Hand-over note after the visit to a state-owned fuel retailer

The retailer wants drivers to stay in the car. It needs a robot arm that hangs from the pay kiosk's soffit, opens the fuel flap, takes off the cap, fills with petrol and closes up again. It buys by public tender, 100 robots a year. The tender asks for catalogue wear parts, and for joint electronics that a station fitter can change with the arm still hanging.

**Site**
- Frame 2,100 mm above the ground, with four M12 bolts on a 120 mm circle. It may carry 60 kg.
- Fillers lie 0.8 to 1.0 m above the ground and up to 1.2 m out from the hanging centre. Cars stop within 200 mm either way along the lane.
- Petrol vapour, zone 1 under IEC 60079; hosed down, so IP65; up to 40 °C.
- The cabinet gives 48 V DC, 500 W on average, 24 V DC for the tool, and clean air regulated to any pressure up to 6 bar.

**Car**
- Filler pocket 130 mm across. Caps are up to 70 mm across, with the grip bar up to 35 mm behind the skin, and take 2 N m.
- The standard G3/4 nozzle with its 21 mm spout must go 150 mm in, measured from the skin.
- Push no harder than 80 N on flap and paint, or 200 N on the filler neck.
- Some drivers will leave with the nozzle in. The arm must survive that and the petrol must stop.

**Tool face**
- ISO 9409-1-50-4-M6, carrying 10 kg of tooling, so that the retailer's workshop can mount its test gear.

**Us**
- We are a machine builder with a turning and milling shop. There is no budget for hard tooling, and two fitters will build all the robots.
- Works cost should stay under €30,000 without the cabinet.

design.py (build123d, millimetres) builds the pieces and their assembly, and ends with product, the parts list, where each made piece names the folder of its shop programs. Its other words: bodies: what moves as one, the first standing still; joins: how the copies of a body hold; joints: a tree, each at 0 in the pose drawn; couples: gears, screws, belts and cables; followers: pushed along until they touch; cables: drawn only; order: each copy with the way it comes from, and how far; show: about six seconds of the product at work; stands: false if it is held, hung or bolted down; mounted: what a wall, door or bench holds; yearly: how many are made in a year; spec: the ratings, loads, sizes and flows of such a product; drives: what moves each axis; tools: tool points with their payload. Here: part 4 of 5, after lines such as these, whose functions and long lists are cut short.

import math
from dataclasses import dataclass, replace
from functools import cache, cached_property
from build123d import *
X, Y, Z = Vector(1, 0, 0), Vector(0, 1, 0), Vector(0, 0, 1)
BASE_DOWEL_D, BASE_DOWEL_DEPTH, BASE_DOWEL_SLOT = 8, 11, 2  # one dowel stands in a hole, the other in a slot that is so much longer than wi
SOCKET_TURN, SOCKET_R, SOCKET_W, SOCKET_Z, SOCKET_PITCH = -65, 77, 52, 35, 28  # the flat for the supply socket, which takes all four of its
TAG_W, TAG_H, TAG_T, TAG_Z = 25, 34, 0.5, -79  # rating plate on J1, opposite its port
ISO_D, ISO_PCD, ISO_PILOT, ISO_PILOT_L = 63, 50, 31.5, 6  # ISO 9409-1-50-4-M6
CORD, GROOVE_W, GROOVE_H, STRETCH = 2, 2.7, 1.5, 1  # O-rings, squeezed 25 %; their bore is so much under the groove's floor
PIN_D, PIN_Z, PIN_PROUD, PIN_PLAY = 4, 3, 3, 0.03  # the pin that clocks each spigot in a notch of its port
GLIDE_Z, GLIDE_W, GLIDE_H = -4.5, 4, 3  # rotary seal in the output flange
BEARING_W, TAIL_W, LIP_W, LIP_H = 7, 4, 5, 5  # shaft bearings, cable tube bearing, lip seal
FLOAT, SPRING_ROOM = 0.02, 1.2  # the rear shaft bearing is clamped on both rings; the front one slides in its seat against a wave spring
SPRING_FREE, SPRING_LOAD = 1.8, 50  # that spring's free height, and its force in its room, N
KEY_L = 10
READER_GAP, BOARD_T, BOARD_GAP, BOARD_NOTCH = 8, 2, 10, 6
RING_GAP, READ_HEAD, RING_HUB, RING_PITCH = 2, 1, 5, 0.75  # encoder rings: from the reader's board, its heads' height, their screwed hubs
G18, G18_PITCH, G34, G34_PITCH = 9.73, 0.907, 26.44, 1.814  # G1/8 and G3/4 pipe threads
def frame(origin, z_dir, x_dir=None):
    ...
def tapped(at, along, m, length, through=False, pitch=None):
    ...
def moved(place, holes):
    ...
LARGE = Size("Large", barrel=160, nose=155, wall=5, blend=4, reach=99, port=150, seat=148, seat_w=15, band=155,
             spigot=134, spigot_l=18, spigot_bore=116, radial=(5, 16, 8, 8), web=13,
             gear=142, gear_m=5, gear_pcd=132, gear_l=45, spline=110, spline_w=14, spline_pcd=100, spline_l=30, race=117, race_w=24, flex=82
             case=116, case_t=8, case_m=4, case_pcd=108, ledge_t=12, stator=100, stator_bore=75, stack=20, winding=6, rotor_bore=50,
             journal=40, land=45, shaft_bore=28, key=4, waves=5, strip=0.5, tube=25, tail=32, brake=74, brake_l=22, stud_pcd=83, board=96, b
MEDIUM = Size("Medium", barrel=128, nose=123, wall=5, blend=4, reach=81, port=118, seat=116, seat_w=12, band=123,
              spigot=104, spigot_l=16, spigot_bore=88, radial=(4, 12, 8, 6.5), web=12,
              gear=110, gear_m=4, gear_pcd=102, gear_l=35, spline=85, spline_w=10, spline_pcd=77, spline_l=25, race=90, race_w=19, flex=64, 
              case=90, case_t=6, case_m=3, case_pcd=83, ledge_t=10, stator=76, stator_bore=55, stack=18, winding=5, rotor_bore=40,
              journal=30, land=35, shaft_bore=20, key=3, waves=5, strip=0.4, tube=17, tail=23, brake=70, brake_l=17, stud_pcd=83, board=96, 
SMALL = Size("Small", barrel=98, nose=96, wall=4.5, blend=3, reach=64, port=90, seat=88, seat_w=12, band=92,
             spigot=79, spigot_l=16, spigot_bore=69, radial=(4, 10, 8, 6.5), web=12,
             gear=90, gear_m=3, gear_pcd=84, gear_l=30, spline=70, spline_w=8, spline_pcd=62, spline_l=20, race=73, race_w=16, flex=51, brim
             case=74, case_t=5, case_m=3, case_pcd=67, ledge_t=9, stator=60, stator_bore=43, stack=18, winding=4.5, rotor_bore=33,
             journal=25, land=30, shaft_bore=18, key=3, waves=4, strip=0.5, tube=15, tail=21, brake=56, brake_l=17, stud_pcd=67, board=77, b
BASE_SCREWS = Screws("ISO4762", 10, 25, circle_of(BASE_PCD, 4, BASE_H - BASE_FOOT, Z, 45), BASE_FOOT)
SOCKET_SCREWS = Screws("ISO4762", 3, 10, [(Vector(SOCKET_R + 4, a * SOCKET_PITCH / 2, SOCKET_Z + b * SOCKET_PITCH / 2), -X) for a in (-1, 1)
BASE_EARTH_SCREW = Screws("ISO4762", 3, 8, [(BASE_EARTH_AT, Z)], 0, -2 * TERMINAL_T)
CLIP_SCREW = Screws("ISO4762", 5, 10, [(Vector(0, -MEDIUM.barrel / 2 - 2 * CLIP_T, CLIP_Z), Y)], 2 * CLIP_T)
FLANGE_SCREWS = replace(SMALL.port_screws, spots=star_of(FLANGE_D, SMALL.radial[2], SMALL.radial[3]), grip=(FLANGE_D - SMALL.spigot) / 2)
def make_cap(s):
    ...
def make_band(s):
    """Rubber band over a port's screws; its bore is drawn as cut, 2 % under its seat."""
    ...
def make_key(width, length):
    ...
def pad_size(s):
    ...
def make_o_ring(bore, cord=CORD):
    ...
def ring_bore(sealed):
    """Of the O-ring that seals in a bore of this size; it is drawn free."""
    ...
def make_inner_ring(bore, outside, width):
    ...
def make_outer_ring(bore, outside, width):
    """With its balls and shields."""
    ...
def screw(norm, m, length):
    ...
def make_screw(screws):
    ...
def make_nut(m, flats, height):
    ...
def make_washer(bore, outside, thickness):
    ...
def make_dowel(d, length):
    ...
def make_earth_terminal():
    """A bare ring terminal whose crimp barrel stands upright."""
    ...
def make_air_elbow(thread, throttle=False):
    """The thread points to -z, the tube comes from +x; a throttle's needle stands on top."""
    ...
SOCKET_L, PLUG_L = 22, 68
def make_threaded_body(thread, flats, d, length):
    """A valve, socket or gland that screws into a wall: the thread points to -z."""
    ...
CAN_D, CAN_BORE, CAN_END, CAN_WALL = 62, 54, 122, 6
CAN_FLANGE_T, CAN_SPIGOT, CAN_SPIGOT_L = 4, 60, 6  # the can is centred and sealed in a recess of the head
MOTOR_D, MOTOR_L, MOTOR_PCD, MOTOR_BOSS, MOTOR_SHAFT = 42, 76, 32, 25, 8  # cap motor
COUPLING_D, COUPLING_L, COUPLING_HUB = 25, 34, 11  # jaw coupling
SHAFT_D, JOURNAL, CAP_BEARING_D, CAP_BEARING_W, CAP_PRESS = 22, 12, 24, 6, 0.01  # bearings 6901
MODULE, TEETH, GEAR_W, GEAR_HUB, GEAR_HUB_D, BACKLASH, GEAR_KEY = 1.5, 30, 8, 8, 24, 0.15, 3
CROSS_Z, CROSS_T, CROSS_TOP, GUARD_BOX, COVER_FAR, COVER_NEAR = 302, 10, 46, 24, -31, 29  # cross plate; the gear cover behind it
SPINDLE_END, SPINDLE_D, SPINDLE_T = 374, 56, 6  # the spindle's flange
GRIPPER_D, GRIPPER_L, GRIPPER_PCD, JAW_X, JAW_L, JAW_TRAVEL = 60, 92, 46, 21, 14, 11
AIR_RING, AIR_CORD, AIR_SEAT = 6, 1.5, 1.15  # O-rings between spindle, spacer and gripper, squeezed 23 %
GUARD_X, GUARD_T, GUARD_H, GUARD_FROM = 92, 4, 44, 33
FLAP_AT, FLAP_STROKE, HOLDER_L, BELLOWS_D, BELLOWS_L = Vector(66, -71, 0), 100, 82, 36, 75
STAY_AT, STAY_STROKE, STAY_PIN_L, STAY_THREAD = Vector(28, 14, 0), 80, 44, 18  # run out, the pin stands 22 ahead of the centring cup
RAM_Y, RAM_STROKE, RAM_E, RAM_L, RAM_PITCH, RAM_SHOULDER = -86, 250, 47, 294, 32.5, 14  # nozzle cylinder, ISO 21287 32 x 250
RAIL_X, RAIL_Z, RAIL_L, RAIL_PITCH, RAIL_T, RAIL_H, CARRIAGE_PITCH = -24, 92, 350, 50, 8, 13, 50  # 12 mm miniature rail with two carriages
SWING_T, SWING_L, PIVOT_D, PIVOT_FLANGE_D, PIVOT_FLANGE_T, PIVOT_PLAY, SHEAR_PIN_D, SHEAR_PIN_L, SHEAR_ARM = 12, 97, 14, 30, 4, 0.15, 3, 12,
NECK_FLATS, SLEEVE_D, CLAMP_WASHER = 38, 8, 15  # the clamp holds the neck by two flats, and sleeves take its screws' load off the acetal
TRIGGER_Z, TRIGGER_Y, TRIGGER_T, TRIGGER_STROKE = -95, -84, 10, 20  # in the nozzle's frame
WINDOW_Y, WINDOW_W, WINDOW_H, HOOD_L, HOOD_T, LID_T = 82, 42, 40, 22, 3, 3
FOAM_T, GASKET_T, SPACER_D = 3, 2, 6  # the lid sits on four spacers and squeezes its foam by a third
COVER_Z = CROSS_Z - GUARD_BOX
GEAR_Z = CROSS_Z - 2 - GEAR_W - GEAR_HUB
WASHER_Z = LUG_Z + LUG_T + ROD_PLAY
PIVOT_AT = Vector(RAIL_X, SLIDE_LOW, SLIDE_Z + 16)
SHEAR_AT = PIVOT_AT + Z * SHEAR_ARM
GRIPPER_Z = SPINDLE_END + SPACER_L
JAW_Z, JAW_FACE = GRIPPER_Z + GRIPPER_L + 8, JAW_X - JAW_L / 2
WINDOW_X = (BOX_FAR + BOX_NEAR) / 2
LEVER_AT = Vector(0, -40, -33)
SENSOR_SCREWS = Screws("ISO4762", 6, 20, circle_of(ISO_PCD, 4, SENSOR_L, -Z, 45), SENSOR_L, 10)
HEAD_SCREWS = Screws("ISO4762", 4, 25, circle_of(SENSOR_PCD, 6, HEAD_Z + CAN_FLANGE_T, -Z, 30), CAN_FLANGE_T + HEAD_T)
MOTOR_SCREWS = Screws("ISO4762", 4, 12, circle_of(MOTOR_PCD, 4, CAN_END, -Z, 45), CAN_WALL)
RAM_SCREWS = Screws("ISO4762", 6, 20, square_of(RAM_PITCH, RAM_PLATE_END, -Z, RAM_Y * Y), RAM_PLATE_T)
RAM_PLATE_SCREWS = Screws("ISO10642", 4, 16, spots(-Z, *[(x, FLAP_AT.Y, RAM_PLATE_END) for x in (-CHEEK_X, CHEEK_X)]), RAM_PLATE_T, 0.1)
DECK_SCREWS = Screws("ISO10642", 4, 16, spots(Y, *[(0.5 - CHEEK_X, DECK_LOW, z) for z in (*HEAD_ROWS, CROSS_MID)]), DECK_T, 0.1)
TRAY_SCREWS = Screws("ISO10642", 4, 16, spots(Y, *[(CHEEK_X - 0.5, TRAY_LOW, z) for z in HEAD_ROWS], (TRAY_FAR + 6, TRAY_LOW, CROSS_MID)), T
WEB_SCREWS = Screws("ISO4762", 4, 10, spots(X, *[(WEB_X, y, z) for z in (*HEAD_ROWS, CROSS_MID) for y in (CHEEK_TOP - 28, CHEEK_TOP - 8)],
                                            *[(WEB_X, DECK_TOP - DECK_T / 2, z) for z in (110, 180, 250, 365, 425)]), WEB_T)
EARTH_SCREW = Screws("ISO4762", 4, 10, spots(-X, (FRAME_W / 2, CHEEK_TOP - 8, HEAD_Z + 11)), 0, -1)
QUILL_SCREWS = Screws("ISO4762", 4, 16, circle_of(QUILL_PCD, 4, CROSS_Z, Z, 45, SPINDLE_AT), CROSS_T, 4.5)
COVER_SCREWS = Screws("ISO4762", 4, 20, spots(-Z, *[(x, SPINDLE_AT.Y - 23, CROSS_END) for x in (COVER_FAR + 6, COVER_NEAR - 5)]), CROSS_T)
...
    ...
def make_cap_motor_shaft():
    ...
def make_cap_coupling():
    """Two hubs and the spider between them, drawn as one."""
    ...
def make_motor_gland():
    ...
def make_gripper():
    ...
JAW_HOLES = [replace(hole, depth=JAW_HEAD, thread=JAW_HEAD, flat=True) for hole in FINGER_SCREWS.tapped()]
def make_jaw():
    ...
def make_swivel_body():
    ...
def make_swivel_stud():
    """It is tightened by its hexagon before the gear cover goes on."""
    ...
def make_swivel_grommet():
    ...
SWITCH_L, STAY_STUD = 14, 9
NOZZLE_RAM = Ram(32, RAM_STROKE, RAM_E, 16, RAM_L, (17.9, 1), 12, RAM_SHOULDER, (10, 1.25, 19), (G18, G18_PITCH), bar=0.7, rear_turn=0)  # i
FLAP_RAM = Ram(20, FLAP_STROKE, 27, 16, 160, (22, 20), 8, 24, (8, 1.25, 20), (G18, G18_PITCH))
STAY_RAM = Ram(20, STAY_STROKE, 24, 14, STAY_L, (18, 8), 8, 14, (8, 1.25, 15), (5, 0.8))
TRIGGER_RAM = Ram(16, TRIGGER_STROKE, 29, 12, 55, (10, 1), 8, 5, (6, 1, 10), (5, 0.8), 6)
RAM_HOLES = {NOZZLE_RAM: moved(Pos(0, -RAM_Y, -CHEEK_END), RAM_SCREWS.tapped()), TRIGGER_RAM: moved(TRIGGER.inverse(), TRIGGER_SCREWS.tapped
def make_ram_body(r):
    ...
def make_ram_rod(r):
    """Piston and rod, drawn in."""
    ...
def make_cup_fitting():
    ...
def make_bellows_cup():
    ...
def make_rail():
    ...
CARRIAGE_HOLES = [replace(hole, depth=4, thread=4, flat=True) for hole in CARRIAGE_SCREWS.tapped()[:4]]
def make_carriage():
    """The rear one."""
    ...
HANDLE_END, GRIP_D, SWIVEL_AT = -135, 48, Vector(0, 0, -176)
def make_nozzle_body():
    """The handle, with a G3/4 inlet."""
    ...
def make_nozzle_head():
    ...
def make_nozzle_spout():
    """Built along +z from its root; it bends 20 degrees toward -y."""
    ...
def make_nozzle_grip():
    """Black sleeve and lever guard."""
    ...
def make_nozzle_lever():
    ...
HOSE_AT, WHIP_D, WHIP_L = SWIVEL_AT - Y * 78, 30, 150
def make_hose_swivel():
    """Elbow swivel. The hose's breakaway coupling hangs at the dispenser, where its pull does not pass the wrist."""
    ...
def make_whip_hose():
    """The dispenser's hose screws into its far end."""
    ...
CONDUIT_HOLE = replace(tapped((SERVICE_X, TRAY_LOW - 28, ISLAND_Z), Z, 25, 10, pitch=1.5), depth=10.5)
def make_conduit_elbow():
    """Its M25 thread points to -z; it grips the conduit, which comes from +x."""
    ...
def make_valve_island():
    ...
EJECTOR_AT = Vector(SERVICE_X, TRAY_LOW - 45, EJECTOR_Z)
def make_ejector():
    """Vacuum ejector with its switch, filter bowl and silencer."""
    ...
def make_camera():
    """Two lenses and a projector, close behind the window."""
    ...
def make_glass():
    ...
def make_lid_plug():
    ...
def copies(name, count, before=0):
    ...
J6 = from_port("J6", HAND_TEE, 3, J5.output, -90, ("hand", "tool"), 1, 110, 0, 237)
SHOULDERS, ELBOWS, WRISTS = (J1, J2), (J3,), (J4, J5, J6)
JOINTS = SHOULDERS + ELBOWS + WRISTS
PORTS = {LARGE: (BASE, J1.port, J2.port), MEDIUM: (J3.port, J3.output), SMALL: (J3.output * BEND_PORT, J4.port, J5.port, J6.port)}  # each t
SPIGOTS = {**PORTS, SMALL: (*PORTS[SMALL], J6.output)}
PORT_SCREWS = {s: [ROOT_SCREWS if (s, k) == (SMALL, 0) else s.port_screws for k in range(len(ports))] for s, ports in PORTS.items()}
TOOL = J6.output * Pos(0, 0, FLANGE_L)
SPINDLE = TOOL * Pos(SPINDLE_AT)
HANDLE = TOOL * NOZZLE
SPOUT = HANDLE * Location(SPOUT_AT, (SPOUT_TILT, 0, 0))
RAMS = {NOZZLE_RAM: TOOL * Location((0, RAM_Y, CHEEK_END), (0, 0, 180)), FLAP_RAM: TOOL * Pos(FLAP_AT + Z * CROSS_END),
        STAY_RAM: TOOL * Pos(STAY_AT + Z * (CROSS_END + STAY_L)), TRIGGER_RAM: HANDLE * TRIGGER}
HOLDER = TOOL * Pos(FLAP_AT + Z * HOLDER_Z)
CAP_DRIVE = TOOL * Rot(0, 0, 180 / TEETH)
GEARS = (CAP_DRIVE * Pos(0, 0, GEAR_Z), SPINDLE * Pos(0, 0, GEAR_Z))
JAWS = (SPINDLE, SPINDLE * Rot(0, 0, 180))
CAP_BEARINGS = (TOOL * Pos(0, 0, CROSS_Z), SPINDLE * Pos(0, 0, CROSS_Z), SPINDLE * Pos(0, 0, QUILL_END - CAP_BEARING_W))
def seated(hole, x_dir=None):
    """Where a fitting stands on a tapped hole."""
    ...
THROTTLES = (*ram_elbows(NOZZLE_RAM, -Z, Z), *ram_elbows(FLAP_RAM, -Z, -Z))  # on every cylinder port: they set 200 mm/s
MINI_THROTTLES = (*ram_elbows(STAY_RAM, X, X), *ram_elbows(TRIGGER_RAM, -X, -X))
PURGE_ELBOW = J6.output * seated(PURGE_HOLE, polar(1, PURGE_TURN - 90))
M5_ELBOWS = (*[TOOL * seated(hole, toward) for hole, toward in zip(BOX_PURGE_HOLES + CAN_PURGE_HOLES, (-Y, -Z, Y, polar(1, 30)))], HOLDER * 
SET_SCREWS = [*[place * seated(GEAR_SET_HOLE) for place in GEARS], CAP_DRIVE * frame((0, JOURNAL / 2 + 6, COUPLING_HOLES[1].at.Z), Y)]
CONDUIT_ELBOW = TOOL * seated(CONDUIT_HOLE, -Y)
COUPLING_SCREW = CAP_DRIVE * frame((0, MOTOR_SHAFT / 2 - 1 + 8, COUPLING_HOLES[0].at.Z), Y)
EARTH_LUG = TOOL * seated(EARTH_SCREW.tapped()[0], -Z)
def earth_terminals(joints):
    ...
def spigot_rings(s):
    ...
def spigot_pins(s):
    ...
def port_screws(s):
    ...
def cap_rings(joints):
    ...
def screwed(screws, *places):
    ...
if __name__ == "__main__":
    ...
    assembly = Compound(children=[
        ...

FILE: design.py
        *[j.cap * make_cap(SMALL) for j in WRISTS],  # Small cap
        *[at * make_o_ring(ring_bore(SMALL.cap_seal)) for at in cap_rings(WRISTS)],  # Small cap seal
        *[at * make_o_ring(ring_bore(SMALL.seal)) for at in spigot_rings(SMALL)],  # Small spigot seal
        *[at * make_dowel(PIN_D, 8) for at in spigot_pins(SMALL)],  # Small spigot pin
        *[port * make_band(SMALL) for port in PORTS[SMALL]],  # Small band
        *[j.housing * at * make_screw(SMALL.brake_screws) for j in WRISTS for at in SMALL.brake_screws.places],  # Small brake screw
        *[j.housing * at * make_screw(SMALL.gear_screws) for j in WRISTS for at in SMALL.gear_screws.places],  # Small gear screw
        *[j.output * at * make_screw(SMALL.output_screws) for j in WRISTS for at in SMALL.output_screws.places],  # Small output screw
        *[j.housing * at * make_screw(SMALL.board_screws) for j in WRISTS for at in SMALL.board_screws.places],  # Small board screw
        *[at * make_earth_terminal() for at in earth_terminals(WRISTS)],  # Small earth terminal
        *[j.housing * at * make_screw(SMALL.earth_screws) for j in WRISTS for at in SMALL.earth_screws.places],  # Small earth screw
        *[j.cap * at * make_screw(SMALL.cap_screws) for j in WRISTS for at in SMALL.cap_screws.places],  # Small cap screw
        *[at * make_screw(SMALL.port_screws) for at in port_screws(SMALL)],  # Small port screw
        TOOL * Pos(0, ISO_PCD / 2, -8) * make_dowel(6, 14),  # Tool dowel-1

        TOOL * make_force_sensor(),  # Force sensor-1
        TOOL * Pos(SENSOR_DOWEL_AT - Z * 5) * make_dowel(PIN_D, 10),  # Sensor dowel-1
        TOOL * make_tool_head(),  # Tool head-1
        EARTH_LUG * make_washer(4.3, 9, 1),  # Earth lug-1
        TOOL * make_ram_plate(),  # Ram plate-1
        TOOL * make_motor_can(),  # Motor can-1
        TOOL * Pos(0, 0, CAN_RING_Z) * make_o_ring(ring_bore(CAN_SPIGOT)),  # Can seal-1
        TOOL * make_cap_motor(),  # Cap motor-1
        TOOL * make_cross_plate(),  # Cross plate-1
        TOOL * make_gear_cover(),  # Gear cover-1
        TOOL * make_deck(),  # Deck-1
        TOOL * make_side_plate(),  # Side plate-1
        TOOL * make_tray(),  # Tray-1
        TOOL * make_rail(),  # Rail-1
        *[TOOL * Pos(0, 0, z) * make_carriage() for z in (0, CARRIAGE_PITCH)],  # Carriage
        TOOL * make_lug(),  # Lug-1
        TOOL * make_slide_plate(),  # Slide plate-1
        TOOL * make_swing_plate(),  # Swing plate-1
        TOOL * frame(PIVOT_AT, -Y) * make_pivot_bush(),  # Pivot bush-1
        TOOL * frame(SHEAR_AT - Y * SHEAR_PIN_L / 2, Y) * make_dowel(SHEAR_PIN_D, SHEAR_PIN_L),  # Shear pin-1
        TOOL * make_hanger(),  # Hanger-1
        TOOL * make_guard(),  # Guard-1
        TOOL * make_valve_island(),  # Valve island-1
        TOOL * make_camera_box(),  # Camera box-1
        TOOL * make_gasket(),  # Gasket-1
        TOOL * make_camera_lid(),  # Camera lid-1
        TOOL * make_camera(),  # Camera-1
        TOOL * make_hood(),  # Hood-1
        TOOL * seated(GLAND_HOLE, Z) * make_motor_gland(),  # Motor gland-1
        TOOL * seated(BOX_GLAND_HOLE) * make_threaded_body(12, 15, 14, 18),  # Camera gland-1
        TOOL * Pos(WINDOW_X, WINDOW_Y, COVER_Z - 3) * make_glass(),  # Window-1
        *[TOOL * frame(at, -way) * make_lid_plug() for at, way in PLUG_SPOTS],  # Lid plug
        TOOL * Pos(EJECTOR_AT) * make_ejector(),  # Ejector-1
        CAP_DRIVE * make_cap_motor_shaft(),  # Cap motor shaft-1
        CAP_DRIVE * make_cap_coupling(),  # Cap coupling-1
        CAP_DRIVE * make_cap_shaft(),  # Cap shaft-1
        *[at * make_cap_gear() for at in GEARS],  # Cap gear
        *[at * make_key(GEAR_KEY, KEY_L) for at in (CAP_DRIVE * GEAR_KEY_AT, SPINDLE * GEAR_KEY_AT, CAP_DRIVE * COUPLING_KEY_AT)],  # Gear key
        *[SPINDLE * Pos(0, 0, z - AIR_SEAT / 2) * make_o_ring(AIR_RING, AIR_CORD) for z in (SPINDLE_END, GRIPPER_Z)],  # Gripper seal
        *[TOOL * frame(at + way * LID_T, way) * make_washer(3.2, SPACER_D, GASKET_T) for at, way in LID_SCREWS.spots],  # Lid spacer
        *[HANDLE * frame(at, -way) * make_washer(5.3, CLAMP_WASHER, 1) for at, way in CLAMP_SCREWS.spots],  # Clamp washer
        *[HANDLE * frame(at, way) * make_washer(5.3, SLEEVE_D, CLAMP_SCREWS.grip) for at, way in CLAMP_SCREWS.spots],  # Clamp sleeve
        CONDUIT_ELBOW * make_conduit_elbow(),  # Conduit elbow-1
        *[at * screw("ISO4026", 4, 6) for at in SET_SCREWS],  # Gear set screw
        COUPLING_SCREW * screw("ISO4026", 4, 8),  # Coupling screw-1
        *[at * make_inner_ring(JOURNAL, CAP_BEARING_D, CAP_BEARING_W) for at in CAP_BEARINGS],  # Cap bearing inner
        *[at * make_outer_ring(JOURNAL, CAP_BEARING_D, CAP_BEARING_W) for at in CAP_BEARINGS],  # Cap bearing outer
        SPINDLE * make_spindle_housing(),  # Spindle housing-1
        SPINDLE * make_spindle(),  # Spindle-1
        SPINDLE * make_gripper_spacer(),  # Gripper spacer-1
        SPINDLE * make_gripper(),  # Gripper-1
        SPINDLE * make_centring_cup(),  # Centring cup-1
        SPINDLE * make_swivel_body(),  # Swivel body-1
        SPINDLE * make_swivel_stud(),  # Swivel stud-1
        SPINDLE * Pos(0, 0, COVER_Z + COVER_FLOOR) * make_swivel_grommet(),  # Swivel grommet-1
        *[at * make_jaw() for at in JAWS],  # Jaw
        *[at * make_finger() for at in JAWS],  # Finger
        RAMS[NOZZLE_RAM] * make_ram_body(NOZZLE_RAM),  # Nozzle cylinder-1
        RAMS[NOZZLE_RAM] * Pos(0, 0, NOZZLE_RAM.stroke) * make_ram_rod(NOZZLE_RAM),  # Nozzle rod-1
        RAMS[FLAP_RAM] * make_ram_body(FLAP_RAM),  # Flap cylinder-1
        RAMS[FLAP_RAM] * make_ram_rod(FLAP_RAM),  # Flap rod-1
        RAMS[STAY_RAM] * make_ram_body(STAY_RAM),  # Stay cylinder-1
        RAMS[STAY_RAM] * make_ram_rod(STAY_RAM),  # Stay rod-1
        RAMS[TRIGGER_RAM] * make_ram_body(TRIGGER_RAM),  # Trigger cylinder-1
        RAMS[TRIGGER_RAM] * Pos(0, 0, TRIGGER_RAM.stroke) * make_ram_rod(TRIGGER_RAM),  # Trigger rod-1
        TOOL * Pos(0, RAM_Y, 0) * make_rod_bush(),  # Rod bush-1
        TOOL * Pos(0, RAM_Y, WASHER_Z) * make_washer(10.5, 20, 2),  # Lug washer-1
        TOOL * Pos(0, RAM_Y, WASHER_Z + 2) * make_nut(10, 16, 5),  # Lug nut-1
        RAMS[FLAP_RAM] * Pos(0, 0, GUARD_T) * make_nut(22, 27, 8),  # Flap cylinder nut-1
        HOLDER * make_cup_holder(),  # Cup holder-1
        HOLDER * Pos(0, 0, -4) * make_nut(8, 13, 4),  # Holder nut-1
        HOLDER * Pos(0, 0, HOLDER_L) * make_cup_fitting(),  # Cup fitting-1
        HOLDER * Pos(0, 0, HOLDER_L) * make_bellows_cup(),  # Bellows cup-1
        TOOL * Pos(STAY_AT + Z * STAY_PIN_Z) * make_stay_pin(),  # Stay pin-1
        TOOL * Pos(STAY_AT + Z * (STAY_PIN_Z - 4)) * make_nut(8, 13, 4),  # Stay nut-1
        RAMS[TRIGGER_RAM] * Pos(0, 0, PUSHER_Z) * make_pusher(),  # Pusher-1
        *[HANDLE * Rot(0, 0, turn) * make_clamp_half() for turn in (0, 180)],  # Clamp half
        HANDLE * make_trigger_bracket(),  # Trigger bracket-1
        HANDLE * make_nozzle_body(),  # Nozzle body-1
        HANDLE * make_nozzle_head(),  # Nozzle head-1
        HANDLE * make_nozzle_grip(),  # Nozzle grip-1
        HANDLE * make_nozzle_lever(),  # Nozzle lever-1
        HANDLE * make_hose_swivel(),  # Hose swivel-1
        HANDLE * frame(HOSE_AT, -Y) * make_whip_hose(),  # Whip hose-1
        SPOUT * make_nozzle_spout(),  # Nozzle spout-1
        *[at * make_air_elbow(G18, True) for at in THROTTLES],  # Throttle
        *[at * make_air_elbow(5, True) for at in MINI_THROTTLES],  # Mini throttle
        PURGE_ELBOW * make_air_elbow(G18),  # Air elbow-1
        *[at * make_air_elbow(5) for at in M5_ELBOWS],  # Mini air elbow
        *[at * make_screw(SENSOR_SCREWS) for at in screwed(SENSOR_SCREWS, TOOL)],  # Sensor screw
        *[at * make_screw(HEAD_SCREWS) for at in screwed(HEAD_SCREWS, TOOL)],  # Head screw
        *[at * make_screw(EARTH_SCREW) for at in screwed(EARTH_SCREW, TOOL)],  # Earth screw
        *[at * make_screw(RAM_PLATE_SCREWS) for at in screwed(RAM_PLATE_SCREWS, TOOL)],  # Ram plate screw
        *[at * make_screw(MOTOR_SCREWS) for at in screwed(MOTOR_SCREWS, TOOL)],  # Motor screw
        *[at * make_screw(RAM_SCREWS) for at in screwed(RAM_SCREWS, TOOL)],  # Ram screw
        *[at * make_screw(DECK_SCREWS) for at in screwed(DECK_SCREWS, TOOL)],  # Deck screw
        *[at * make_screw(TRAY_SCREWS) for at in screwed(TRAY_SCREWS, TOOL)],  # Tray screw
        *[at * make_screw(WEB_SCREWS) for at in screwed(WEB_SCREWS, TOOL)],  # Side plate screw
        *[at * make_screw(QUILL_SCREWS) for at in screwed(QUILL_SCREWS, TOOL)],  # Quill screw
        *[at * make_screw(COVER_SCREWS) for at in screwed(COVER_SCREWS, TOOL)],  # Cover screw
        *[at * make_screw(BOX_SCREWS) for at in screwed(BOX_SCREWS, TOOL)],  # Box screw
        *[at * make_screw(GUARD_SCREWS) for at in screwed(GUARD_SCREWS, TOOL)],  # Guard screw
        *[at * make_screw(RAIL_SCREWS) for at in screwed(RAIL_SCREWS, TOOL)],  # Rail screw
        *[at * make_screw(CARRIAGE_SCREWS) for at in screwed(CARRIAGE_SCREWS, TOOL)],  # Carriage screw
        *[at * make_screw(LUG_SCREWS) for at in screwed(LUG_SCREWS, TOOL)],  # Lug screw
        *[at * make_screw(PIVOT_SCREW) for at in screwed(PIVOT_SCREW, TOOL)],  # Pivot screw
        *[at * make_screw(HANGER_SCREWS) for at in screwed(HANGER_SCREWS, TOOL)],  # Hanger screw
        *[at * make_screw(ISLAND_SCREWS) for at in screwed(ISLAND_SCREWS, TOOL)],  # Island screw
        *[at * make_screw(EJECTOR_SCREWS) for at in screwed(EJECTOR_SCREWS, TOOL)],  # Ejector screw
        *[at * make_screw(LID_SCREWS) for at in screwed(LID_SCREWS, TOOL)],  # Lid screw
        *[at * make_screw(CAMERA_SCREWS) for at in screwed(CAMERA_SCREWS, TOOL)],  # Camera screw
        *[at * make_screw(HOOD_SCREWS) for at in screwed(HOOD_SCREWS, TOOL)],  # Hood screw
        *[at * make_screw(GRIPPER_SCREWS) for at in screwed(GRIPPER_SCREWS, SPINDLE)],  # Gripper screw
        *[at * make_screw(CUP_SCREWS) for at in screwed(CUP_SCREWS, SPINDLE)],  # Cup screw
        *[at * make_screw(FINGER_SCREWS) for at in screwed(FINGER_SCREWS, *JAWS)],  # Finger screw
        *[at * make_screw(CLAMP_SCREWS) for at in screwed(CLAMP_SCREWS, HANDLE)],  # Clamp screw
        *[at * make_screw(BRACKET_SCREWS) for at in screwed(BRACKET_SCREWS, HANDLE)],  # Bracket screw
        *[at * make_screw(TRIGGER_SCREWS) for at in screwed(TRIGGER_SCREWS, HANDLE)],  # Trigger screw
    ])


# ---------------------------------------------------------------- pieces
WHITE, BLUE, BRIGHT, BLACK = "#f2f1ec paint", "#16386b paint", "aluminium", "black plastic"
AL, CAST = "aluminium 6061-T6", "aluminium A356"


def xyz(vector):
    return [round(value, 4) + 0.0 for value in vector]


def point(place, at=Vector()):
    return xyz((place * Pos(at)).position)


def way(place, toward=Z):
    return xyz((place * Pos(toward)).position - place.position)


def made(name, material=AL, finish=BRIGHT):
    return {name: {"folder": name.lower().replace(" ", "_"), "material": material, "finish": finish}}


def bought(name, sold_as, material=None, finish=None, grams=None, threads=None, flexible=False):
    entry = {"bought": sold_as, "material": material, "finish": finish, "grams": grams, "threads": threads, "flexible": flexible}
    return {name: {key: value for key, value in entry.items() if value}}


def standard(name, screws):
    return bought(name, f"{screws.norm} M{screws.m}x{screws.length}")


def females(holes):
    return [{"male": False, "d": h.tap, "pitch": h.pitch, "from": xyz(h.at), "to": xyz(h.at + h.along * h.thread)} for h in holes if h.tap]


def male(d, pitch, start, end, axis=Z, at=Vector()):
    return [{"male": True, "d": d, "pitch": pitch, "from": xyz(at + axis * start), "to": xyz(at + axis * end)}]


def ball_bearing(name, bore, outside, width):
    listed = {(25, 37): "BEARING 6805", (12, 24): "BEARING 6901"}.get((bore, outside))
    pieces = {}
    for ring, share in (("inner", 0.35), ("outer", 0.65)):
        grams = round(share * 0.0043 * (outside ** 2 - bore ** 2) * width, 1)
        pieces |= bought(f"{name} {ring}", listed) if listed else bought(f"{name} {ring}", f"thin section bearing {bore} x {outside} x {width}, radial, sealed", "bearing steel", "bright steel", grams)
    return pieces


def parallel_key(name, width):
    return bought(name, f"parallel key DIN6885 A {width} x {width} x {KEY_L}, steel C45", "steel C45", "bright steel", round(width ** 2 * 0.073, 1))


def earth_terminal(name):
    return bought(name, "bare ring terminal M3, 1.5 mm2, bent 90 degrees", "tinned copper", "tin", 0.7)


@dataclass(frozen=True)
class Rating:
    """What one size of joint gives, N m, and the grams of its bought parts."""
    gear: int
    ratio: int  # the flexspline is held and the circular spline drives, so the joint's is one more
    rated: float
    peak: float
    motor: float
    motor_peak: float
    kt: float  # the winding's N m for each ampere rms
    brake: float
    gear_grams: tuple  # flexspline, wave generator, circular spline, bearing's inner and outer ring
    motor_grams: tuple  # stack, windings, rotor
    brake_grams: tuple

    amps = property(lambda r: r.motor / r.kt)


# Rated is the mean torque that the gear permits, and the motor gives it at 75 % efficiency; peak is the gear's repeated peak.
# At the top speeds the rotors turn at 376, 471 and 418 rad/s, where each winding gives 41 V of back-EMF (line peak) against the 48 V bus.
RATINGS = {LARGE: Rating(32, 120, 281, 459, 3.1, 8, 0.135, 4, (245, 370, 390, 910, 870), (395, 265, 380), (325, 50)),
           MEDIUM: Rating(25, 120, 140, 217, 1.55, 4.3, 0.107, 2, (125, 165, 160, 395, 420), (235, 130, 150), (260, 45)),
           SMALL: Rating(20, 100, 64, 107, 0.9, 2.5, 0.12, 1, (85, 85, 95, 225, 250), (155, 70, 75), (155, 30))}


def joint_pieces(s):
    r, n = RATINGS[s], s.name + " "
    gear = f"strain wave reducer, high-torque hat type {r.gear}, {r.ratio} to 1, with sealed crossed roller bearing, {r.rated} N m mean, {r.peak} N m peak"
    motor = f"frameless torque motor {s.stator} x {s.stack}, bore {s.rotor_bore}, 48 V, {r.kt} N m/A, {r.motor} N m, {r.motor_peak} N m peak"
    brake = f"spring-applied brake {r.brake} N m, 48 V 10 W, hollow shaft {s.brake_seat}, {s.brake} x {s.brake_l}"
    pieces = made(n + "motor case") | made(n + "motor cover") | made(n + "motor shaft", "alloy steel 42CrMo4", "bright steel") | made(n + "cable tube")
    pieces |= made(n + "output flange", "aluminium 7075-T6") | made(n + "cap", finish=BLUE) | made(n + "band", "silicone", "#f2f1ec plastic")
    pieces |= {n + "drive board": {"folder": {LARGE: "shoulder", MEDIUM: "arm", SMALL: "wrist"}[s] + "_drive_board", "material": "FR4", "finish": "green"}}
    for name, grams in zip(("flexspline", "wave generator", "circular spline", "roller inner", "roller outer"), r.gear_grams):
        pieces |= bought(n + name, gear, "alloy steel", "grey steel", grams, females(s.output_screws.tapped()) * (name == "roller inner"))
    for name, material, finish, grams in zip(("stator", "windings", "rotor"), ("laminated silicon steel", "copper, potted", "steel ring with neodymium magnets"), ("steel", "copper", "nickel"), r.motor_grams):
        pieces |= bought(n + name, motor, material, finish, grams)
    pieces |= bought(n + "brake", brake, "steel", "blackened steel", r.brake_grams[0]) | bought(n + "brake disc", brake, "steel with friction lining", "brown", r.brake_grams[1])
    pieces |= bought(n + "motor ring", f"inductive encoder ring, absolute, 17 bit, hub M{s.brake_seat} x {RING_PITCH}", "steel", "blackened steel", s.journal * 2 // 3,
                     females([tapped(Z * s.z_tail, Z, s.brake_seat, RING_HUB, True, RING_PITCH)]))
    pieces |= bought(n + "output ring", f"inductive encoder ring, absolute, 20 bit, hub M{s.tube} x {RING_PITCH}", "steel", "blackened steel", s.journal * 4 // 5,
                     females([tapped(Z * s.z_tube, Z, s.tube, BOARD_GAP - RING_GAP - 2, True, RING_PITCH)]))
    pieces |= bought(n + "encoder reader", f"twin inductive encoder read head, 5 V, SPI at 3.3 V with two selects, air gap 0.5 to 1.5, bolt circle {s.stud_pcd}", "glass-epoxy board", "blue", s.journal // 4)
    pieces |= bought(n + "lip seal", f"rotary shaft seal {s.land} x {s.land + 2 * LIP_H} x {LIP_W}, FKM", "rubber FKM", "brown rubber", s.land // 9)
    pieces |= bought(n + "glide ring", f"rotary glide seal {s.gear} x {s.gear - 2 * GLIDE_H} x {GLIDE_W}, PTFE-faced FKM", "rubber FKM", "black rubber", s.gear // 15)
    pieces |= parallel_key(n + "key", s.key) | bought(n + "spigot pin", f"ISO2338 {PIN_D}x8") | bought(n + "case dowel", "ISO2338 3x8")
    pieces |= {n + "wave spring": {"bought": f"bearing preload wave spring {s.bearing} x {s.strip}, {s.waves} waves, free height {SPRING_FREE}, {SPRING_LOAD} N at {SPRING_ROOM}", "material": "spring steel", "finish": "blackened steel", "flexible": True}}
    pieces |= ball_bearing(n + "bearing", s.journal, s.bearing, BEARING_W) | ball_bearing(n + "tail bearing", s.tube, s.tail, TAIL_W)
    for name, length in (("standoff", s.brake_l + READER_GAP), ("spacer", BOARD_GAP)):
        pieces |= bought(n + name, f"brass standoff M3 x {length}, hexagon 5.5, male and female", "brass", "brass", round(0.22 * length, 1),
                         male(3, 0.5, -0.75, -6) + females([tapped(Z * length, -Z, 3, 6)]))
    for name, bore in (("cap seal", s.cap_seal), ("spigot seal", s.seal)):
        pieces |= bought(n + name, f"ORING {ring_bore(bore):g}x{CORD}", "rubber FKM")
    for name in ("brake", "gear", "output", "board", "earth", "cap", "port"):
        pieces |= standard(f"{n}{name} screw", getattr(s, name + "_screws"))
    return pieces | earth_terminal(n + "earth terminal")


def sink_pieces(s):
    n, (length, width, thickness) = s.name + " ", pad_size(s)
    return (made(n + "heat sink") | standard(n + "sink screw", s.sink_screws)
            | bought(n + "gap pad", f"self-adhesive thermal pad {width:g} x {length:g} x {thickness:g}, 5 W/mK, insulating", "silicone", "grey rubber", round(0.003 * length * width * thickness, 1)))


def ram_pieces(name, r, sold_as, grams, threads=()):
    sold_as = f"{sold_as} {r.bore} x {r.stroke}, double-acting, with two Ex ia end switches, {ram_force(r)} N at {r.bar} bar"
    m, pitch, length = r.stud
    return (bought(name + " cylinder", sold_as, "aluminium", BRIGHT, grams[0], females(r.ports() + RAM_HOLES.get(r, [])) + list(threads))
            | bought(name + " rod", sold_as, "stainless steel", "chrome", grams[1], male(m, pitch, r.shoulder - 4 * (m == r.rod), r.shoulder + length)))


def ram_force(r):
    return round(r.bar / 10 * math.pi * r.bore ** 2 / 4)


TOOL_SCREWS = {"Sensor": SENSOR_SCREWS, "Head": HEAD_SCREWS, "Earth": EARTH_SCREW, "Ram plate": RAM_PLATE_SCREWS, "Motor": MOTOR_SCREWS, "Ram": RAM_SCREWS, "Deck": DECK_SCREWS,
               "Tray": TRAY_SCREWS, "Side plate": WEB_SCREWS, "Quill": QUILL_SCREWS, "Cover": COVER_SCREWS, "Box": BOX_SCREWS, "Guard": GUARD_SCREWS, "Rail": RAIL_SCREWS,
               "Island": ISLAND_SCREWS, "Ejector": EJECTOR_SCREWS, "Lid": LID_SCREWS, "Camera": CAMERA_SCREWS, "Hood": HOOD_SCREWS, "Flange": FLANGE_SCREWS}
SLIDE_SCREWS = {"Carriage": CARRIAGE_SCREWS, "Lug": LUG_SCREWS, "Pivot": PIVOT_SCREW, "Hanger": HANGER_SCREWS, "Clamp": CLAMP_SCREWS, "Bracket": BRACKET_SCREWS, "Trigger": TRIGGER_SCREWS}
SPINDLE_SCREWS = {"Gripper": GRIPPER_SCREWS, "Cup": CUP_SCREWS}
SCREWS = TOOL_SCREWS | SLIDE_SCREWS | SPINDLE_SCREWS | {"Finger": FINGER_SCREWS, "Base": BASE_SCREWS, "Base earth": BASE_EARTH_SCREW, "Socket": SOCKET_SCREWS, "Clip": CLIP_SCREW}
CAP_MOTOR = "planetary gear motor 42, brushless, 24 V 40 W, with built-in drive and encoder, 60 rpm, 4 N m"
GRIPPER, SWIVEL = f"gripper air cylinder 40, round body 60, two parallel jaws, spring-opened, {JAW_TRAVEL} mm and 220 N a jaw at 6 bar", f"rotary air union M5, ball bearing, {SWIVEL_FLATS} across flats"
RAIL, FUEL_NOZZLE = f"miniature profile rail 12 x {RAIL_L}, tapped from below, with two long carriages", "automatic petrol nozzle G3/4, 21 mm break-off spout with poppet, 45 l/min"

PIECES = (
    made("Ceiling plate", "mild steel S235", WHITE) | made("Base", finish=WHITE) | made("Upper arm", CAST, WHITE) | made("Elbow bend", CAST, WHITE) | made("Forearm", finish=WHITE)
    | made("Shoulder housing", CAST, WHITE) | made("Elbow housing", CAST, WHITE) | made("Wrist housing", CAST, WHITE) | made("Hand housing", CAST, WHITE) | made("Tool flange")
    | joint_pieces(LARGE) | joint_pieces(MEDIUM) | joint_pieces(SMALL)
    | made("Tool head") | made("Motor can") | made("Cap shaft", "aluminium 7075-T6") | made("Cap gear", "steel C45", "bright steel") | made("Cross plate")
    | made("Gear cover") | made("Spindle housing") | made("Spindle", "aluminium 7075-T6") | made("Centring cup", "acetal (POM)", BLACK) | made("Finger")
    | made("Deck") | made("Lug") | made("Slide plate") | made("Hanger") | made("Clamp half", "acetal (POM)", "#ece8dc plastic") | made("Trigger bracket") | made("Pusher")
    | made("Guard", "aluminium 5052-H32", WHITE) | made("Cup holder") | made("Stay pin") | made("Camera box") | made("Camera lid", "aluminium 5052-H32")
    | made("Hood", "acetal (POM)", BLACK) | made("Gasket", "foam", "black rubber")
    | made("Ram plate") | made("Side plate") | made("Tray") | made("Gripper spacer", finish="black anodised")
    | made("Swing plate") | made("Pivot bush", "stainless steel 303", "stainless steel") | made("Rod bush", "steel C45", "zinc steel")
    | {name: entry for key, screws in SCREWS.items() for name, entry in standard(key + " screw", screws).items()}
    | bought("Base dowel", f"ISO2338 {BASE_DOWEL_D}x20") | bought("Tool dowel", "ISO2338 6x14") | bought("Gear set screw", "ISO4026 M4x6") | bought("Coupling screw", "ISO4026 M4x8")
    | bought("Shear pin", f"acetal dowel pin {SHEAR_PIN_D} x {SHEAR_PIN_L}", "acetal (POM)", "white plastic")
    | bought("Lug washer", "ISO7089 M10") | bought("Lug nut", "ISO4035 M10x1.25") | bought("Holder nut", "ISO4035 M8") | bought("Stay nut", "ISO4035 M8")
    | bought("Clamp washer", f"large washer 5.3 x {CLAMP_WASHER} x 1", "stainless steel", "stainless steel") | bought("Sensor dowel", f"ISO2338 {PIN_D}x10")
    | bought("Clamp sleeve", f"aluminium round spacer M5 x {CLAMP_SCREWS.grip:g}, plain, outside {SLEEVE_D}", "aluminium", BRIGHT)
    | bought("Earth lug", "toothed ring terminal M4, 2.5 mm2", "tinned copper", "tin") | earth_terminal("Base earth terminal") | bought("Can seal", f"ORING {ring_bore(CAN_SPIGOT):g}x{CORD}", "rubber FKM")
    | bought("Rating plate", f"self-adhesive aluminium rating plate {TAG_W} x {TAG_H}", "aluminium", "grey paint")
    | bought("Cap coupling", f"jaw coupling {COUPLING_D} x {COUPLING_L}, bores {MOTOR_SHAFT} and {JOURNAL}, 9 N m, 0.2 mm and 1 degree of offset", "aluminium", BRIGHT, 34, females(COUPLING_HOLES))
    | parallel_key("Gear key", GEAR_KEY) | bought("Gripper seal", f"ORING {AIR_RING}x{AIR_CORD}", "rubber FKM")
    | bought("Lid spacer", f"aluminium round spacer M3 x {GASKET_T}, plain, outside {SPACER_D}", "aluminium", BRIGHT)
    | bought("Conduit elbow", "elbow fitting for corrugated conduit NW 23, swivelling, M25 x 1.5", "PA6", "grey plastic", 35, male(25, 1.5, 0, -9))
    | bought("Flap cylinder nut", "cylinder nose nut M22 x 1.5, 27 across flats", "steel", "zinc steel", 16, females([tapped(Z * 0, Z, 22, 8, True, 1.5)]))
    | bought("Supply socket", "circular flange socket with O-ring, Ex e, 48 V 30 A, earth and 4 signal pins", "aluminium", BLACK, 45, male(22, 1.5, 10, SOCKET_L, X, Vector(SOCKET_R, 0, SOCKET_Z)))

    | bought("Supply plug", "circular cable plug with cord grip, Ex e, 48 V 30 A, earth and 4 signal pins", "aluminium", BLACK, 80, females([tapped(Z * 0, Z, 22, 12, pitch=1.5)]))
    | bought("Relief valve", "purge relief valve with spark arrestor and flow contact, Ex ia, M12 x 1.5, 5 mbar", "stainless steel", "stainless steel", 35, male(12, 1.5, 0, -7))
    | bought("Purge switch", "pressure switch, Ex ia, M12 x 1.5, opens under 2 mbar", "stainless steel", "stainless steel", 45, male(12, 1.5, 0, -7))
    | bought("Tool socket", "sealed panel socket M8 with its screwed plug, Ex e, one earth pin", "brass", "nickel", 8, male(8, 1, 0, -7))
    | bought("Conduit clip", "P-clip 33, polyamide", "PA6", "white plastic", 5)
    | bought("Force sensor", "six-axis force sensor 80, 800 N, 80 N m, overload stops to 400 N m, Ex ia, 12 V", "aluminium", BRIGHT, 290, females(HEAD_SCREWS.tapped()))
    | bought("Cap motor", CAP_MOTOR, "steel", "blackened steel", 420, females(MOTOR_SCREWS.tapped())) | bought("Cap motor shaft", CAP_MOTOR, "steel", "bright steel", 16)
    | bought("Motor gland", "flat cable gland M12 x 1.5, Ex e", "PA6", BLACK, 5, male(12, 1.5, 0, -7))
    | bought("Camera gland", "cable gland M12 x 1.5, Ex e", "PA6", BLACK, 5, male(12, 1.5, 0, -7))
    | ball_bearing("Cap bearing", JOURNAL, CAP_BEARING_D, CAP_BEARING_W)
    | bought("Gripper", GRIPPER, "aluminium", BLACK, 480, females(GRIPPER_SCREWS.tapped() + CUP_SCREWS.tapped())) | bought("Jaw", GRIPPER, "steel", "blackened steel", 31, females(JAW_HOLES))
    | bought("Swivel body", SWIVEL, "brass", "nickel", 16) | bought("Swivel stud", SWIVEL, "stainless steel", "stainless steel", 4, male(5, 0.8, GEAR_Z, GEAR_Z + 5))
    | bought("Swivel grommet", f"rubber grommet for a {GROMMET_HOLE} mm hole, {GROMMET_HOLE} x {SWIVEL_D}, {COVER_FLOOR} mm panel", "rubber NBR", "black rubber", 2.2, flexible=True)
    | ram_pieces("Nozzle", NOZZLE_RAM, "compact air cylinder ISO 21287", (690, 310)) | ram_pieces("Flap", FLAP_RAM, "round air cylinder ISO 6432", (180, 90), male(22, 1.5, 0, 20))
    | ram_pieces("Stay", STAY_RAM, "round air cylinder", (105, 62), male(STAY_THREAD, 1.5, -STAY_L, -STAY_L - STAY_STUD)) | ram_pieces("Trigger", TRIGGER_RAM, "compact air cylinder", (95, 25))
    | bought("Throttle", "push-in elbow with exhaust throttle G1/8, tube 4", "PBT and brass", BLACK, 12, male(G18, G18_PITCH, 0, -4))
    | bought("Mini throttle", "push-in elbow with exhaust throttle M5, tube 4", "PBT and brass", BLACK, 5, male(5, 0.8, 0, -4))
    | bought("Air elbow", "push-in elbow G1/8, tube 4", "PBT and brass", BLACK, 8, male(G18, G18_PITCH, 0, -4))
    | bought("Mini air elbow", "push-in elbow M5, tube 4", "PBT and brass", BLACK, 4, male(5, 0.8, 0, -4))
    | bought("Cup fitting", "suction cup stem G1/8 with retaining barb and push post", "aluminium", BRIGHT, 11, male(G18, G18_PITCH, 0, -7.5))
    | bought("Bellows cup", f"antistatic bellows suction cup {BELLOWS_D}, 4.5 folds", "rubber NBR", "#ece4cf plastic", 20)
    | bought("Rail", RAIL, "stainless steel", "bright steel", 228, females(RAIL_SCREWS.tapped(through=RAIL_T))) | bought("Carriage", RAIL, "stainless steel", "bright steel", 54, females(CARRIAGE_HOLES))
    | bought("Nozzle body", FUEL_NOZZLE, "aluminium", BRIGHT, 430, females([tapped(Z * HANDLE_END, Z, G34, 14, pitch=G34_PITCH)])) | bought("Nozzle head", FUEL_NOZZLE, "aluminium in a PVC boot", "#b3201b plastic", 480)
    | bought("Nozzle spout", FUEL_NOZZLE, "aluminium", BRIGHT, 60) | bought("Nozzle grip", FUEL_NOZZLE, "PA6", BLACK, 70) | bought("Nozzle lever", FUEL_NOZZLE, "steel", "zinc steel", 60)
    | bought("Hose swivel", "elbow swivel G3/4 for petrol hose", "aluminium", BRIGHT, 270,
             male(G34, G34_PITCH, HANDLE_END, HANDLE_END + 12) + females([tapped(HOSE_AT, Y, G34, 14, pitch=G34_PITCH)]))
    | bought("Whip hose", f"conductive petrol whip hose 19 x {WHIP_L}, G3/4 male and female", "rubber NBR with brass ferrules", "black rubber", 190, male(G34, G34_PITCH, 0, -12) + females([tapped(Z * WHIP_L, -Z, G34, 14, pitch=G34_PITCH)]))
    | bought("Valve island", "valve island, Ex eb mb [ia], four 5/3 closed-centre and two spring-return valves, two pressure zones, with fieldbus, I/O and terminal module, 24 V 4 W", "aluminium", "grey plastic", 420,
             females(ISLAND_SCREWS.tapped() + [CONDUIT_HOLE]))
    | bought("Ejector", "vacuum ejector with Ex ia vacuum switch, filter and silencer, 6 bar", "aluminium", BRIGHT, 180, females(moved(Pos(-EJECTOR_AT), EJECTOR_SCREWS.tapped())))
    | bought("Camera", "stereo camera with projector, 24 V 6 W, Ethernet", "aluminium", BLACK, 190, females(CAMERA_SCREWS.tapped()))
    | bought("Window", f"toughened glass disc {WINDOW_W} x 3", "glass", "clear", 10) | bought("Lid plug", "blanking plug with O-ring M12 x 1, Ex e", "PA6", BLACK, 3, male(12, 1, 0, -5))
    | sink_pieces(LARGE) | sink_pieces(MEDIUM) | sink_pieces(SMALL))


# ---------------------------------------------------------------- bodies, joins, joints and drives
def one(*names):
    return [name + "-1" for name in names]


def screws_of(*names):
    return [copy for name in names for copy in copies(name + " screw", len(SCREWS[name].spots))]


def port_copies(s, number, piece):
    counts = [len(screws.spots) for screws in PORT_SCREWS[s]] if piece == "port screw" else [1] * number
    return copies(f"{s.name} {piece}", counts[number - 1], sum(counts[:number - 1]))


def housing_copy(j):
    return f"{j.tee.name}-{1 if j is J6 else j.number}"


BODIES = {"base": [], "shoulder": one("Rating plate"), "upper arm": one("Upper arm", "Conduit clip", "Clip screw"), "forearm": one("Elbow bend", "Forearm"), "wrist": [], "hand": [],
          "tool": one("Tool flange", "Tool socket", "Tool dowel", "Force sensor", "Tool head", "Motor can", "Cap motor", "Motor gland", "Cross plate", "Gear cover", "Spindle housing", "Swivel body", "Swivel grommet", "Deck",
                      "Rail", "Guard", "Valve island", "Ejector", "Camera box", "Gasket", "Camera lid", "Camera", "Hood", "Window", "Camera gland", "Nozzle cylinder", "Flap cylinder", "Flap cylinder nut",
                      "Stay cylinder", "Conduit elbow", "Sensor dowel", "Earth lug", "Ram plate", "Can seal", "Side plate", "Tray", "Air elbow")
          + copies("Lid spacer", 4) + copies("Lid plug", 2) + copies("Cap bearing outer", 3) + copies("Throttle", 4) + copies("Mini throttle", 2) + copies("Mini air elbow", 4) + screws_of(*TOOL_SCREWS),
          "cap shaft": one("Cap motor shaft", "Cap coupling", "Cap shaft", "Coupling screw", "Cap gear", "Gear key", "Gear set screw", "Cap bearing inner") + ["Gear key-3", "Gear set screw-3"],
          "spindle": one("Spindle", "Gripper spacer", "Gripper", "Centring cup", "Swivel stud") + ["Cap gear-2", "Gear key-2", "Gear set screw-2"]
          + copies("Gripper seal", 2) + copies("Cap bearing inner", 2, 1) + screws_of(*SPINDLE_SCREWS),
          "near jaw": one("Jaw", "Finger") + copies("Finger screw", 2), "far jaw": ["Jaw-2", "Finger-2"] + copies("Finger screw", 2, 2),
          "flap cup": one("Flap rod", "Holder nut", "Cup holder", "Cup fitting", "Bellows cup") + ["Mini air elbow-5"], "stay pin": one("Stay rod", "Stay nut", "Stay pin"),
          "nozzle": one("Nozzle rod", "Rod bush", "Lug", "Lug washer", "Lug nut", "Slide plate", "Shear pin", "Swing plate", "Pivot bush", "Hanger", "Trigger bracket", "Trigger cylinder",
                        "Nozzle body", "Nozzle head", "Nozzle spout", "Nozzle grip", "Hose swivel", "Whip hose")
          + copies("Carriage", 2) + copies("Clamp half", 2) + copies("Clamp sleeve", 4) + copies("Clamp washer", 4) + copies("Mini throttle", 2, 2) + screws_of(*SLIDE_SCREWS),
          "pusher": one("Trigger rod", "Pusher"), "lever": one("Nozzle lever")}
PORT_BODIES = {LARGE: ("base", "shoulder", "upper arm"), MEDIUM: ("upper arm", "forearm"), SMALL: ("forearm", "forearm", "wrist", "hand")}
for size, owners in PORT_BODIES.items():
    for number, owner in enumerate(owners, 1):
        BODIES[owner] += [copy for piece in ("port screw", "band", "spigot seal", "spigot pin") for copy in port_copies(size, number, piece)]
BODIES["tool"] += port_copies(SMALL, 5, "spigot seal") + port_copies(SMALL, 5, "spigot pin")

JOINS = [["Base dowel-1", "Ceiling plate-1", "press"], ["Base dowel-2", "Ceiling plate-1", "press"], ["Tool dowel-1", "Tool flange-1", "press"],
         ["Cap bearing outer-1", "Cross plate-1", "press"], ["Cap bearing outer-2", "Spindle housing-1", "press"], ["Cap bearing outer-3", "Spindle housing-1", "press"],
         ["Cap bearing inner-1", "Cap shaft-1", "press"], ["Cap bearing inner-2", "Spindle-1", "press"], ["Cap bearing inner-3", "Spindle-1", "press"],
         ["Swivel grommet-1", "Gear cover-1", "snap"], ["Bellows cup-1", "Cup fitting-1", "press"], ["Window-1", "Camera box-1", "glue"], ["Sensor dowel-1", "Force sensor-1", "press"], ["Rating plate-1", "Shoulder housing-1", "glue"]]
SPIGOT_OWNERS = {LARGE: copies("Large output flange", 2) + one("Upper arm"), MEDIUM: one("Upper arm", "Medium output flange"), SMALL: one("Forearm", "Forearm") + copies("Small output flange", 3)}
JOINS += [[*port_copies(size, number, "spigot pin"), owner, "press"] for size, owners in SPIGOT_OWNERS.items() for number, owner in enumerate(owners, 1)]
AXES, COUPLES, DRIVES = [], [], []
for j in JOINTS:
    inner, outer, shaft, rating = j.copies("bearing inner", 2), j.copies("bearing outer", 2), j.copy("motor shaft"), RATINGS[j.size]
    BODIES[j.links[0]] += ([housing_copy(j), outer[1], *map(j.copy, ("motor case", "case dowel", "lip seal", "stator", "windings", "motor cover", "brake", "encoder reader", "flexspline", "roller outer", "drive board", "cap", "cap seal"))]
                           + [copy for piece in ("standoff", "spacer", "brake screw") for copy in j.copies(piece, 3)] + j.copies("gear screw", 12) + j.copies("cap screw", 4)
                           + j.copies("board screw", 2) + j.copies("earth terminal", 2) + j.copies("earth screw") + j.copies("heat sink") + j.copies("sink screw", 2) + j.copies("gap pad"))
    BODIES[j.links[1]] += [outer[0], *map(j.copy, ("roller inner", "circular spline", "output flange", "wave spring", "glide ring", "cable tube", "output ring", "tail bearing inner"))] + j.copies("output screw", 12)
    BODIES[j.rotor] = [*inner, *map(j.copy, ("motor shaft", "rotor", "brake disc", "motor ring", "wave generator", "tail bearing outer"))] + j.copies("key", 2)
    JOINS += [[j.copy(a), j.copy(b), "glue"] for a, b in (("stator", "motor case"), ("rotor", "motor shaft"), ("wave generator", "motor shaft"), ("cable tube", "output flange"), ("gap pad", "heat sink"))]
    JOINS += [[a, b, "press"] for a, b in ((inner[0], shaft), (inner[1], shaft), (j.copy("tail bearing outer"), shaft), (j.copy("lip seal"), j.copy("motor case")), (j.copy("case dowel"), j.copy("motor case")))]
    on, moves = j.links[::j.sense]
    AXES += [{"name": j.name, "type": "hinge", "on": on, "moves": moves, "at": point(j.housing), "axis": way(j.housing), "range": [-j.limit - j.angle, j.limit - j.angle]},
             {"name": j.rotor, "type": "hinge", "on": j.links[0], "moves": j.rotor, "at": point(j.housing), "axis": way(j.housing)}]
    COUPLES += [{"follows": j.rotor, "drive": j.name, "ratio": j.sense * (rating.ratio + 1), "between": [j.copy("wave generator"), j.copy("flexspline" if j.sense < 0 else "circular spline")], "unit": True}]
    DRIVES += [{"joint": j.name, "by": [j.copy("stator"), j.copy("rotor")], "rated": rating.rated, "peak": rating.peak, "speed": j.speed, "brake": True}]

for name, body, on, r, low in (("Flap", "flap cup", "tool", FLAP_RAM, 0), ("Stay", "stay pin", "tool", STAY_RAM, 0), ("Nozzle", "nozzle", "tool", NOZZLE_RAM, -RAM_STROKE),
                               ("Trigger", "pusher", "nozzle", TRIGGER_RAM, -TRIGGER_STROKE)):
    AXES += [{"name": name.lower(), "type": "slide", "on": on, "moves": body, "at": point(RAMS[r]), "axis": way(RAMS[r]), "range": [low, low + r.stroke]}]
    DRIVES += [{"joint": name.lower(), "by": one(name + " cylinder", name + " rod"), "rated": round(0.7 * ram_force(r)), "peak": ram_force(r), "speed": 200}]
AXES += [{"name": "cap spindle", "type": "hinge", "on": "tool", "moves": "spindle", "at": point(SPINDLE, Z * CROSS_Z), "axis": way(TOOL)},
         {"name": "cap motor", "type": "hinge", "on": "tool", "moves": "cap shaft", "at": point(TOOL, Z * CAN_END), "axis": way(TOOL)},
         {"name": "lever", "type": "hinge", "on": "nozzle", "moves": "lever", "at": point(HANDLE, LEVER_AT), "axis": way(HANDLE, X), "range": [-18, 0]}]
COUPLES += [{"follows": "cap motor", "drive": "cap spindle", "ratio": -1, "between": ["Cap gear-1", "Cap gear-2"]}]
DRIVES += [{"joint": "cap spindle", "by": one("Cap motor", "Cap motor shaft"), "rated": 3.8, "peak": 7.5, "speed": 360}]
for k, name in enumerate(("near jaw", "far jaw")):
    AXES += [{"name": name, "type": "slide", "on": "spindle", "moves": name, "at": point(JAWS[k], Vector(JAW_X, 0, JAW_Z)), "axis": way(JAWS[k], -X), "range": [0, JAW_TRAVEL]}]
    DRIVES += [{"joint": name, "by": ["Gripper-1", f"Jaw-{k + 1}"], "rated": 180, "peak": 220, "speed": 50}]


# ---------------------------------------------------------------- order of assembly
def put(names, place, toward, travel):
    return [{"put": names, "from": way(place, toward), "travel": travel}]


def first(*names):
    return [{"put": list(names)}]


def stretched(names):
    return [{"put": [name], "in_place": "opened"} for name in names]


def stacked(names, place, toward, travel=15):
    return [step for name in names for step in put([name], place, toward, travel)]


def group(name, steps, place, toward, travel):
    return [{"group": name, "steps": steps}] + put(["@" + name], place, toward, travel)


def driven(names, screws, place):
    """Screws that point one way go in together."""
    ways = {}
    for name, (_, along) in zip(names, screws.spots):
        ways.setdefault(tuple(xyz(-along)), []).append(name)
    return [step for back, batch in ways.items() for step in put(batch, place, Vector(back), screws.length + 5)]


def fasten(name, place=TOOL):
    return driven(screws_of(name), SCREWS[name], place)


def screwed_in(names, places):
    return [step for name, place in zip(names, places) for step in put([name], place, Z, 15)]


def joint_steps(j):
    """The motor is built on the bench and goes into the housing from the output end; encoders, heat sink and board follow from the cap's end."""
    s, at, c = j.size, j.housing, j.copy
    bearings, keys = list(zip(j.copies("bearing inner", 2), j.copies("bearing outer", 2))), j.copies("key", 2)
    motor = (first(c("motor case")) + put([c("lip seal"), c("case dowel")], at, Z, 20) + put([c("stator"), c("windings")], at, -Z, 60)
             + group(j.name + " shaft", first(c("motor shaft")) + put([c("rotor")], at, -Z, 90), at, -Z, 130)
             + put([c("motor cover")], at, -Z, 50) + put(list(bearings[1]), at, -Z, 50) + put(keys, at, X, 10) + put([c("brake"), c("brake disc")], at, -Z, 40)
             + driven(j.copies("brake screw", 3), s.brake_screws, at) + put([c("motor ring")], at, -Z, 15)
             + put([c(piece) for piece in ("flexspline", "wave generator", "circular spline", "roller inner", "roller outer")], at, Z, 60) + put(list(bearings[0]), at, Z, 20))
    output = first(c("output flange")) + put([c("wave spring")], at, -Z, 20) + put([c("cable tube")], at, -Z, 20) + stretched([c("glide ring")])
    return (first(housing_copy(j)) + group(j.name + " motor", motor, at, Z, 160) + driven(j.copies("gear screw", 12), s.gear_screws, at)
            + group(j.name + " output", output, at, Z, 180) + driven(j.copies("output screw", 12), s.output_screws, j.output)
            + put([c("tail bearing inner"), c("tail bearing outer")], at, -Z, 80) + put(j.copies("standoff", 3), at, -Z, 100) + put([c("encoder reader")], at, -Z, 70)
            + put([c("output ring")], at, -Z, 70) + put([c("heat sink")], at, -Z, 110) + driven(j.copies("sink screw", 2), s.sink_screws, at) + put([c("gap pad")], at, -Z, 60)
            + put(j.copies("spacer", 3), at, -Z, 70) + put([c("drive board")], at, -Z, 60) + driven(j.copies("board screw", 2), s.board_screws, at)
            + stacked(j.copies("earth terminal", 2), at, -Z) + driven(j.copies("earth screw"), s.earth_screws, at))


def seal(s, number):
    return put(port_copies(s, number, "spigot pin"), SPIGOTS[s][number - 1], X, 10) + stretched(port_copies(s, number, "spigot seal"))


def close_port(s, number):
    return driven(port_copies(s, number, "port screw"), PORT_SCREWS[s][number - 1], PORTS[s][number - 1]) + stretched(port_copies(s, number, "band"))


def close_cap(j):
    return stretched([j.copy("cap seal")]) + put([j.copy("cap")], j.cap, Z, 25) + driven(j.copies("cap screw", 4), j.size.cap_screws, j.cap)
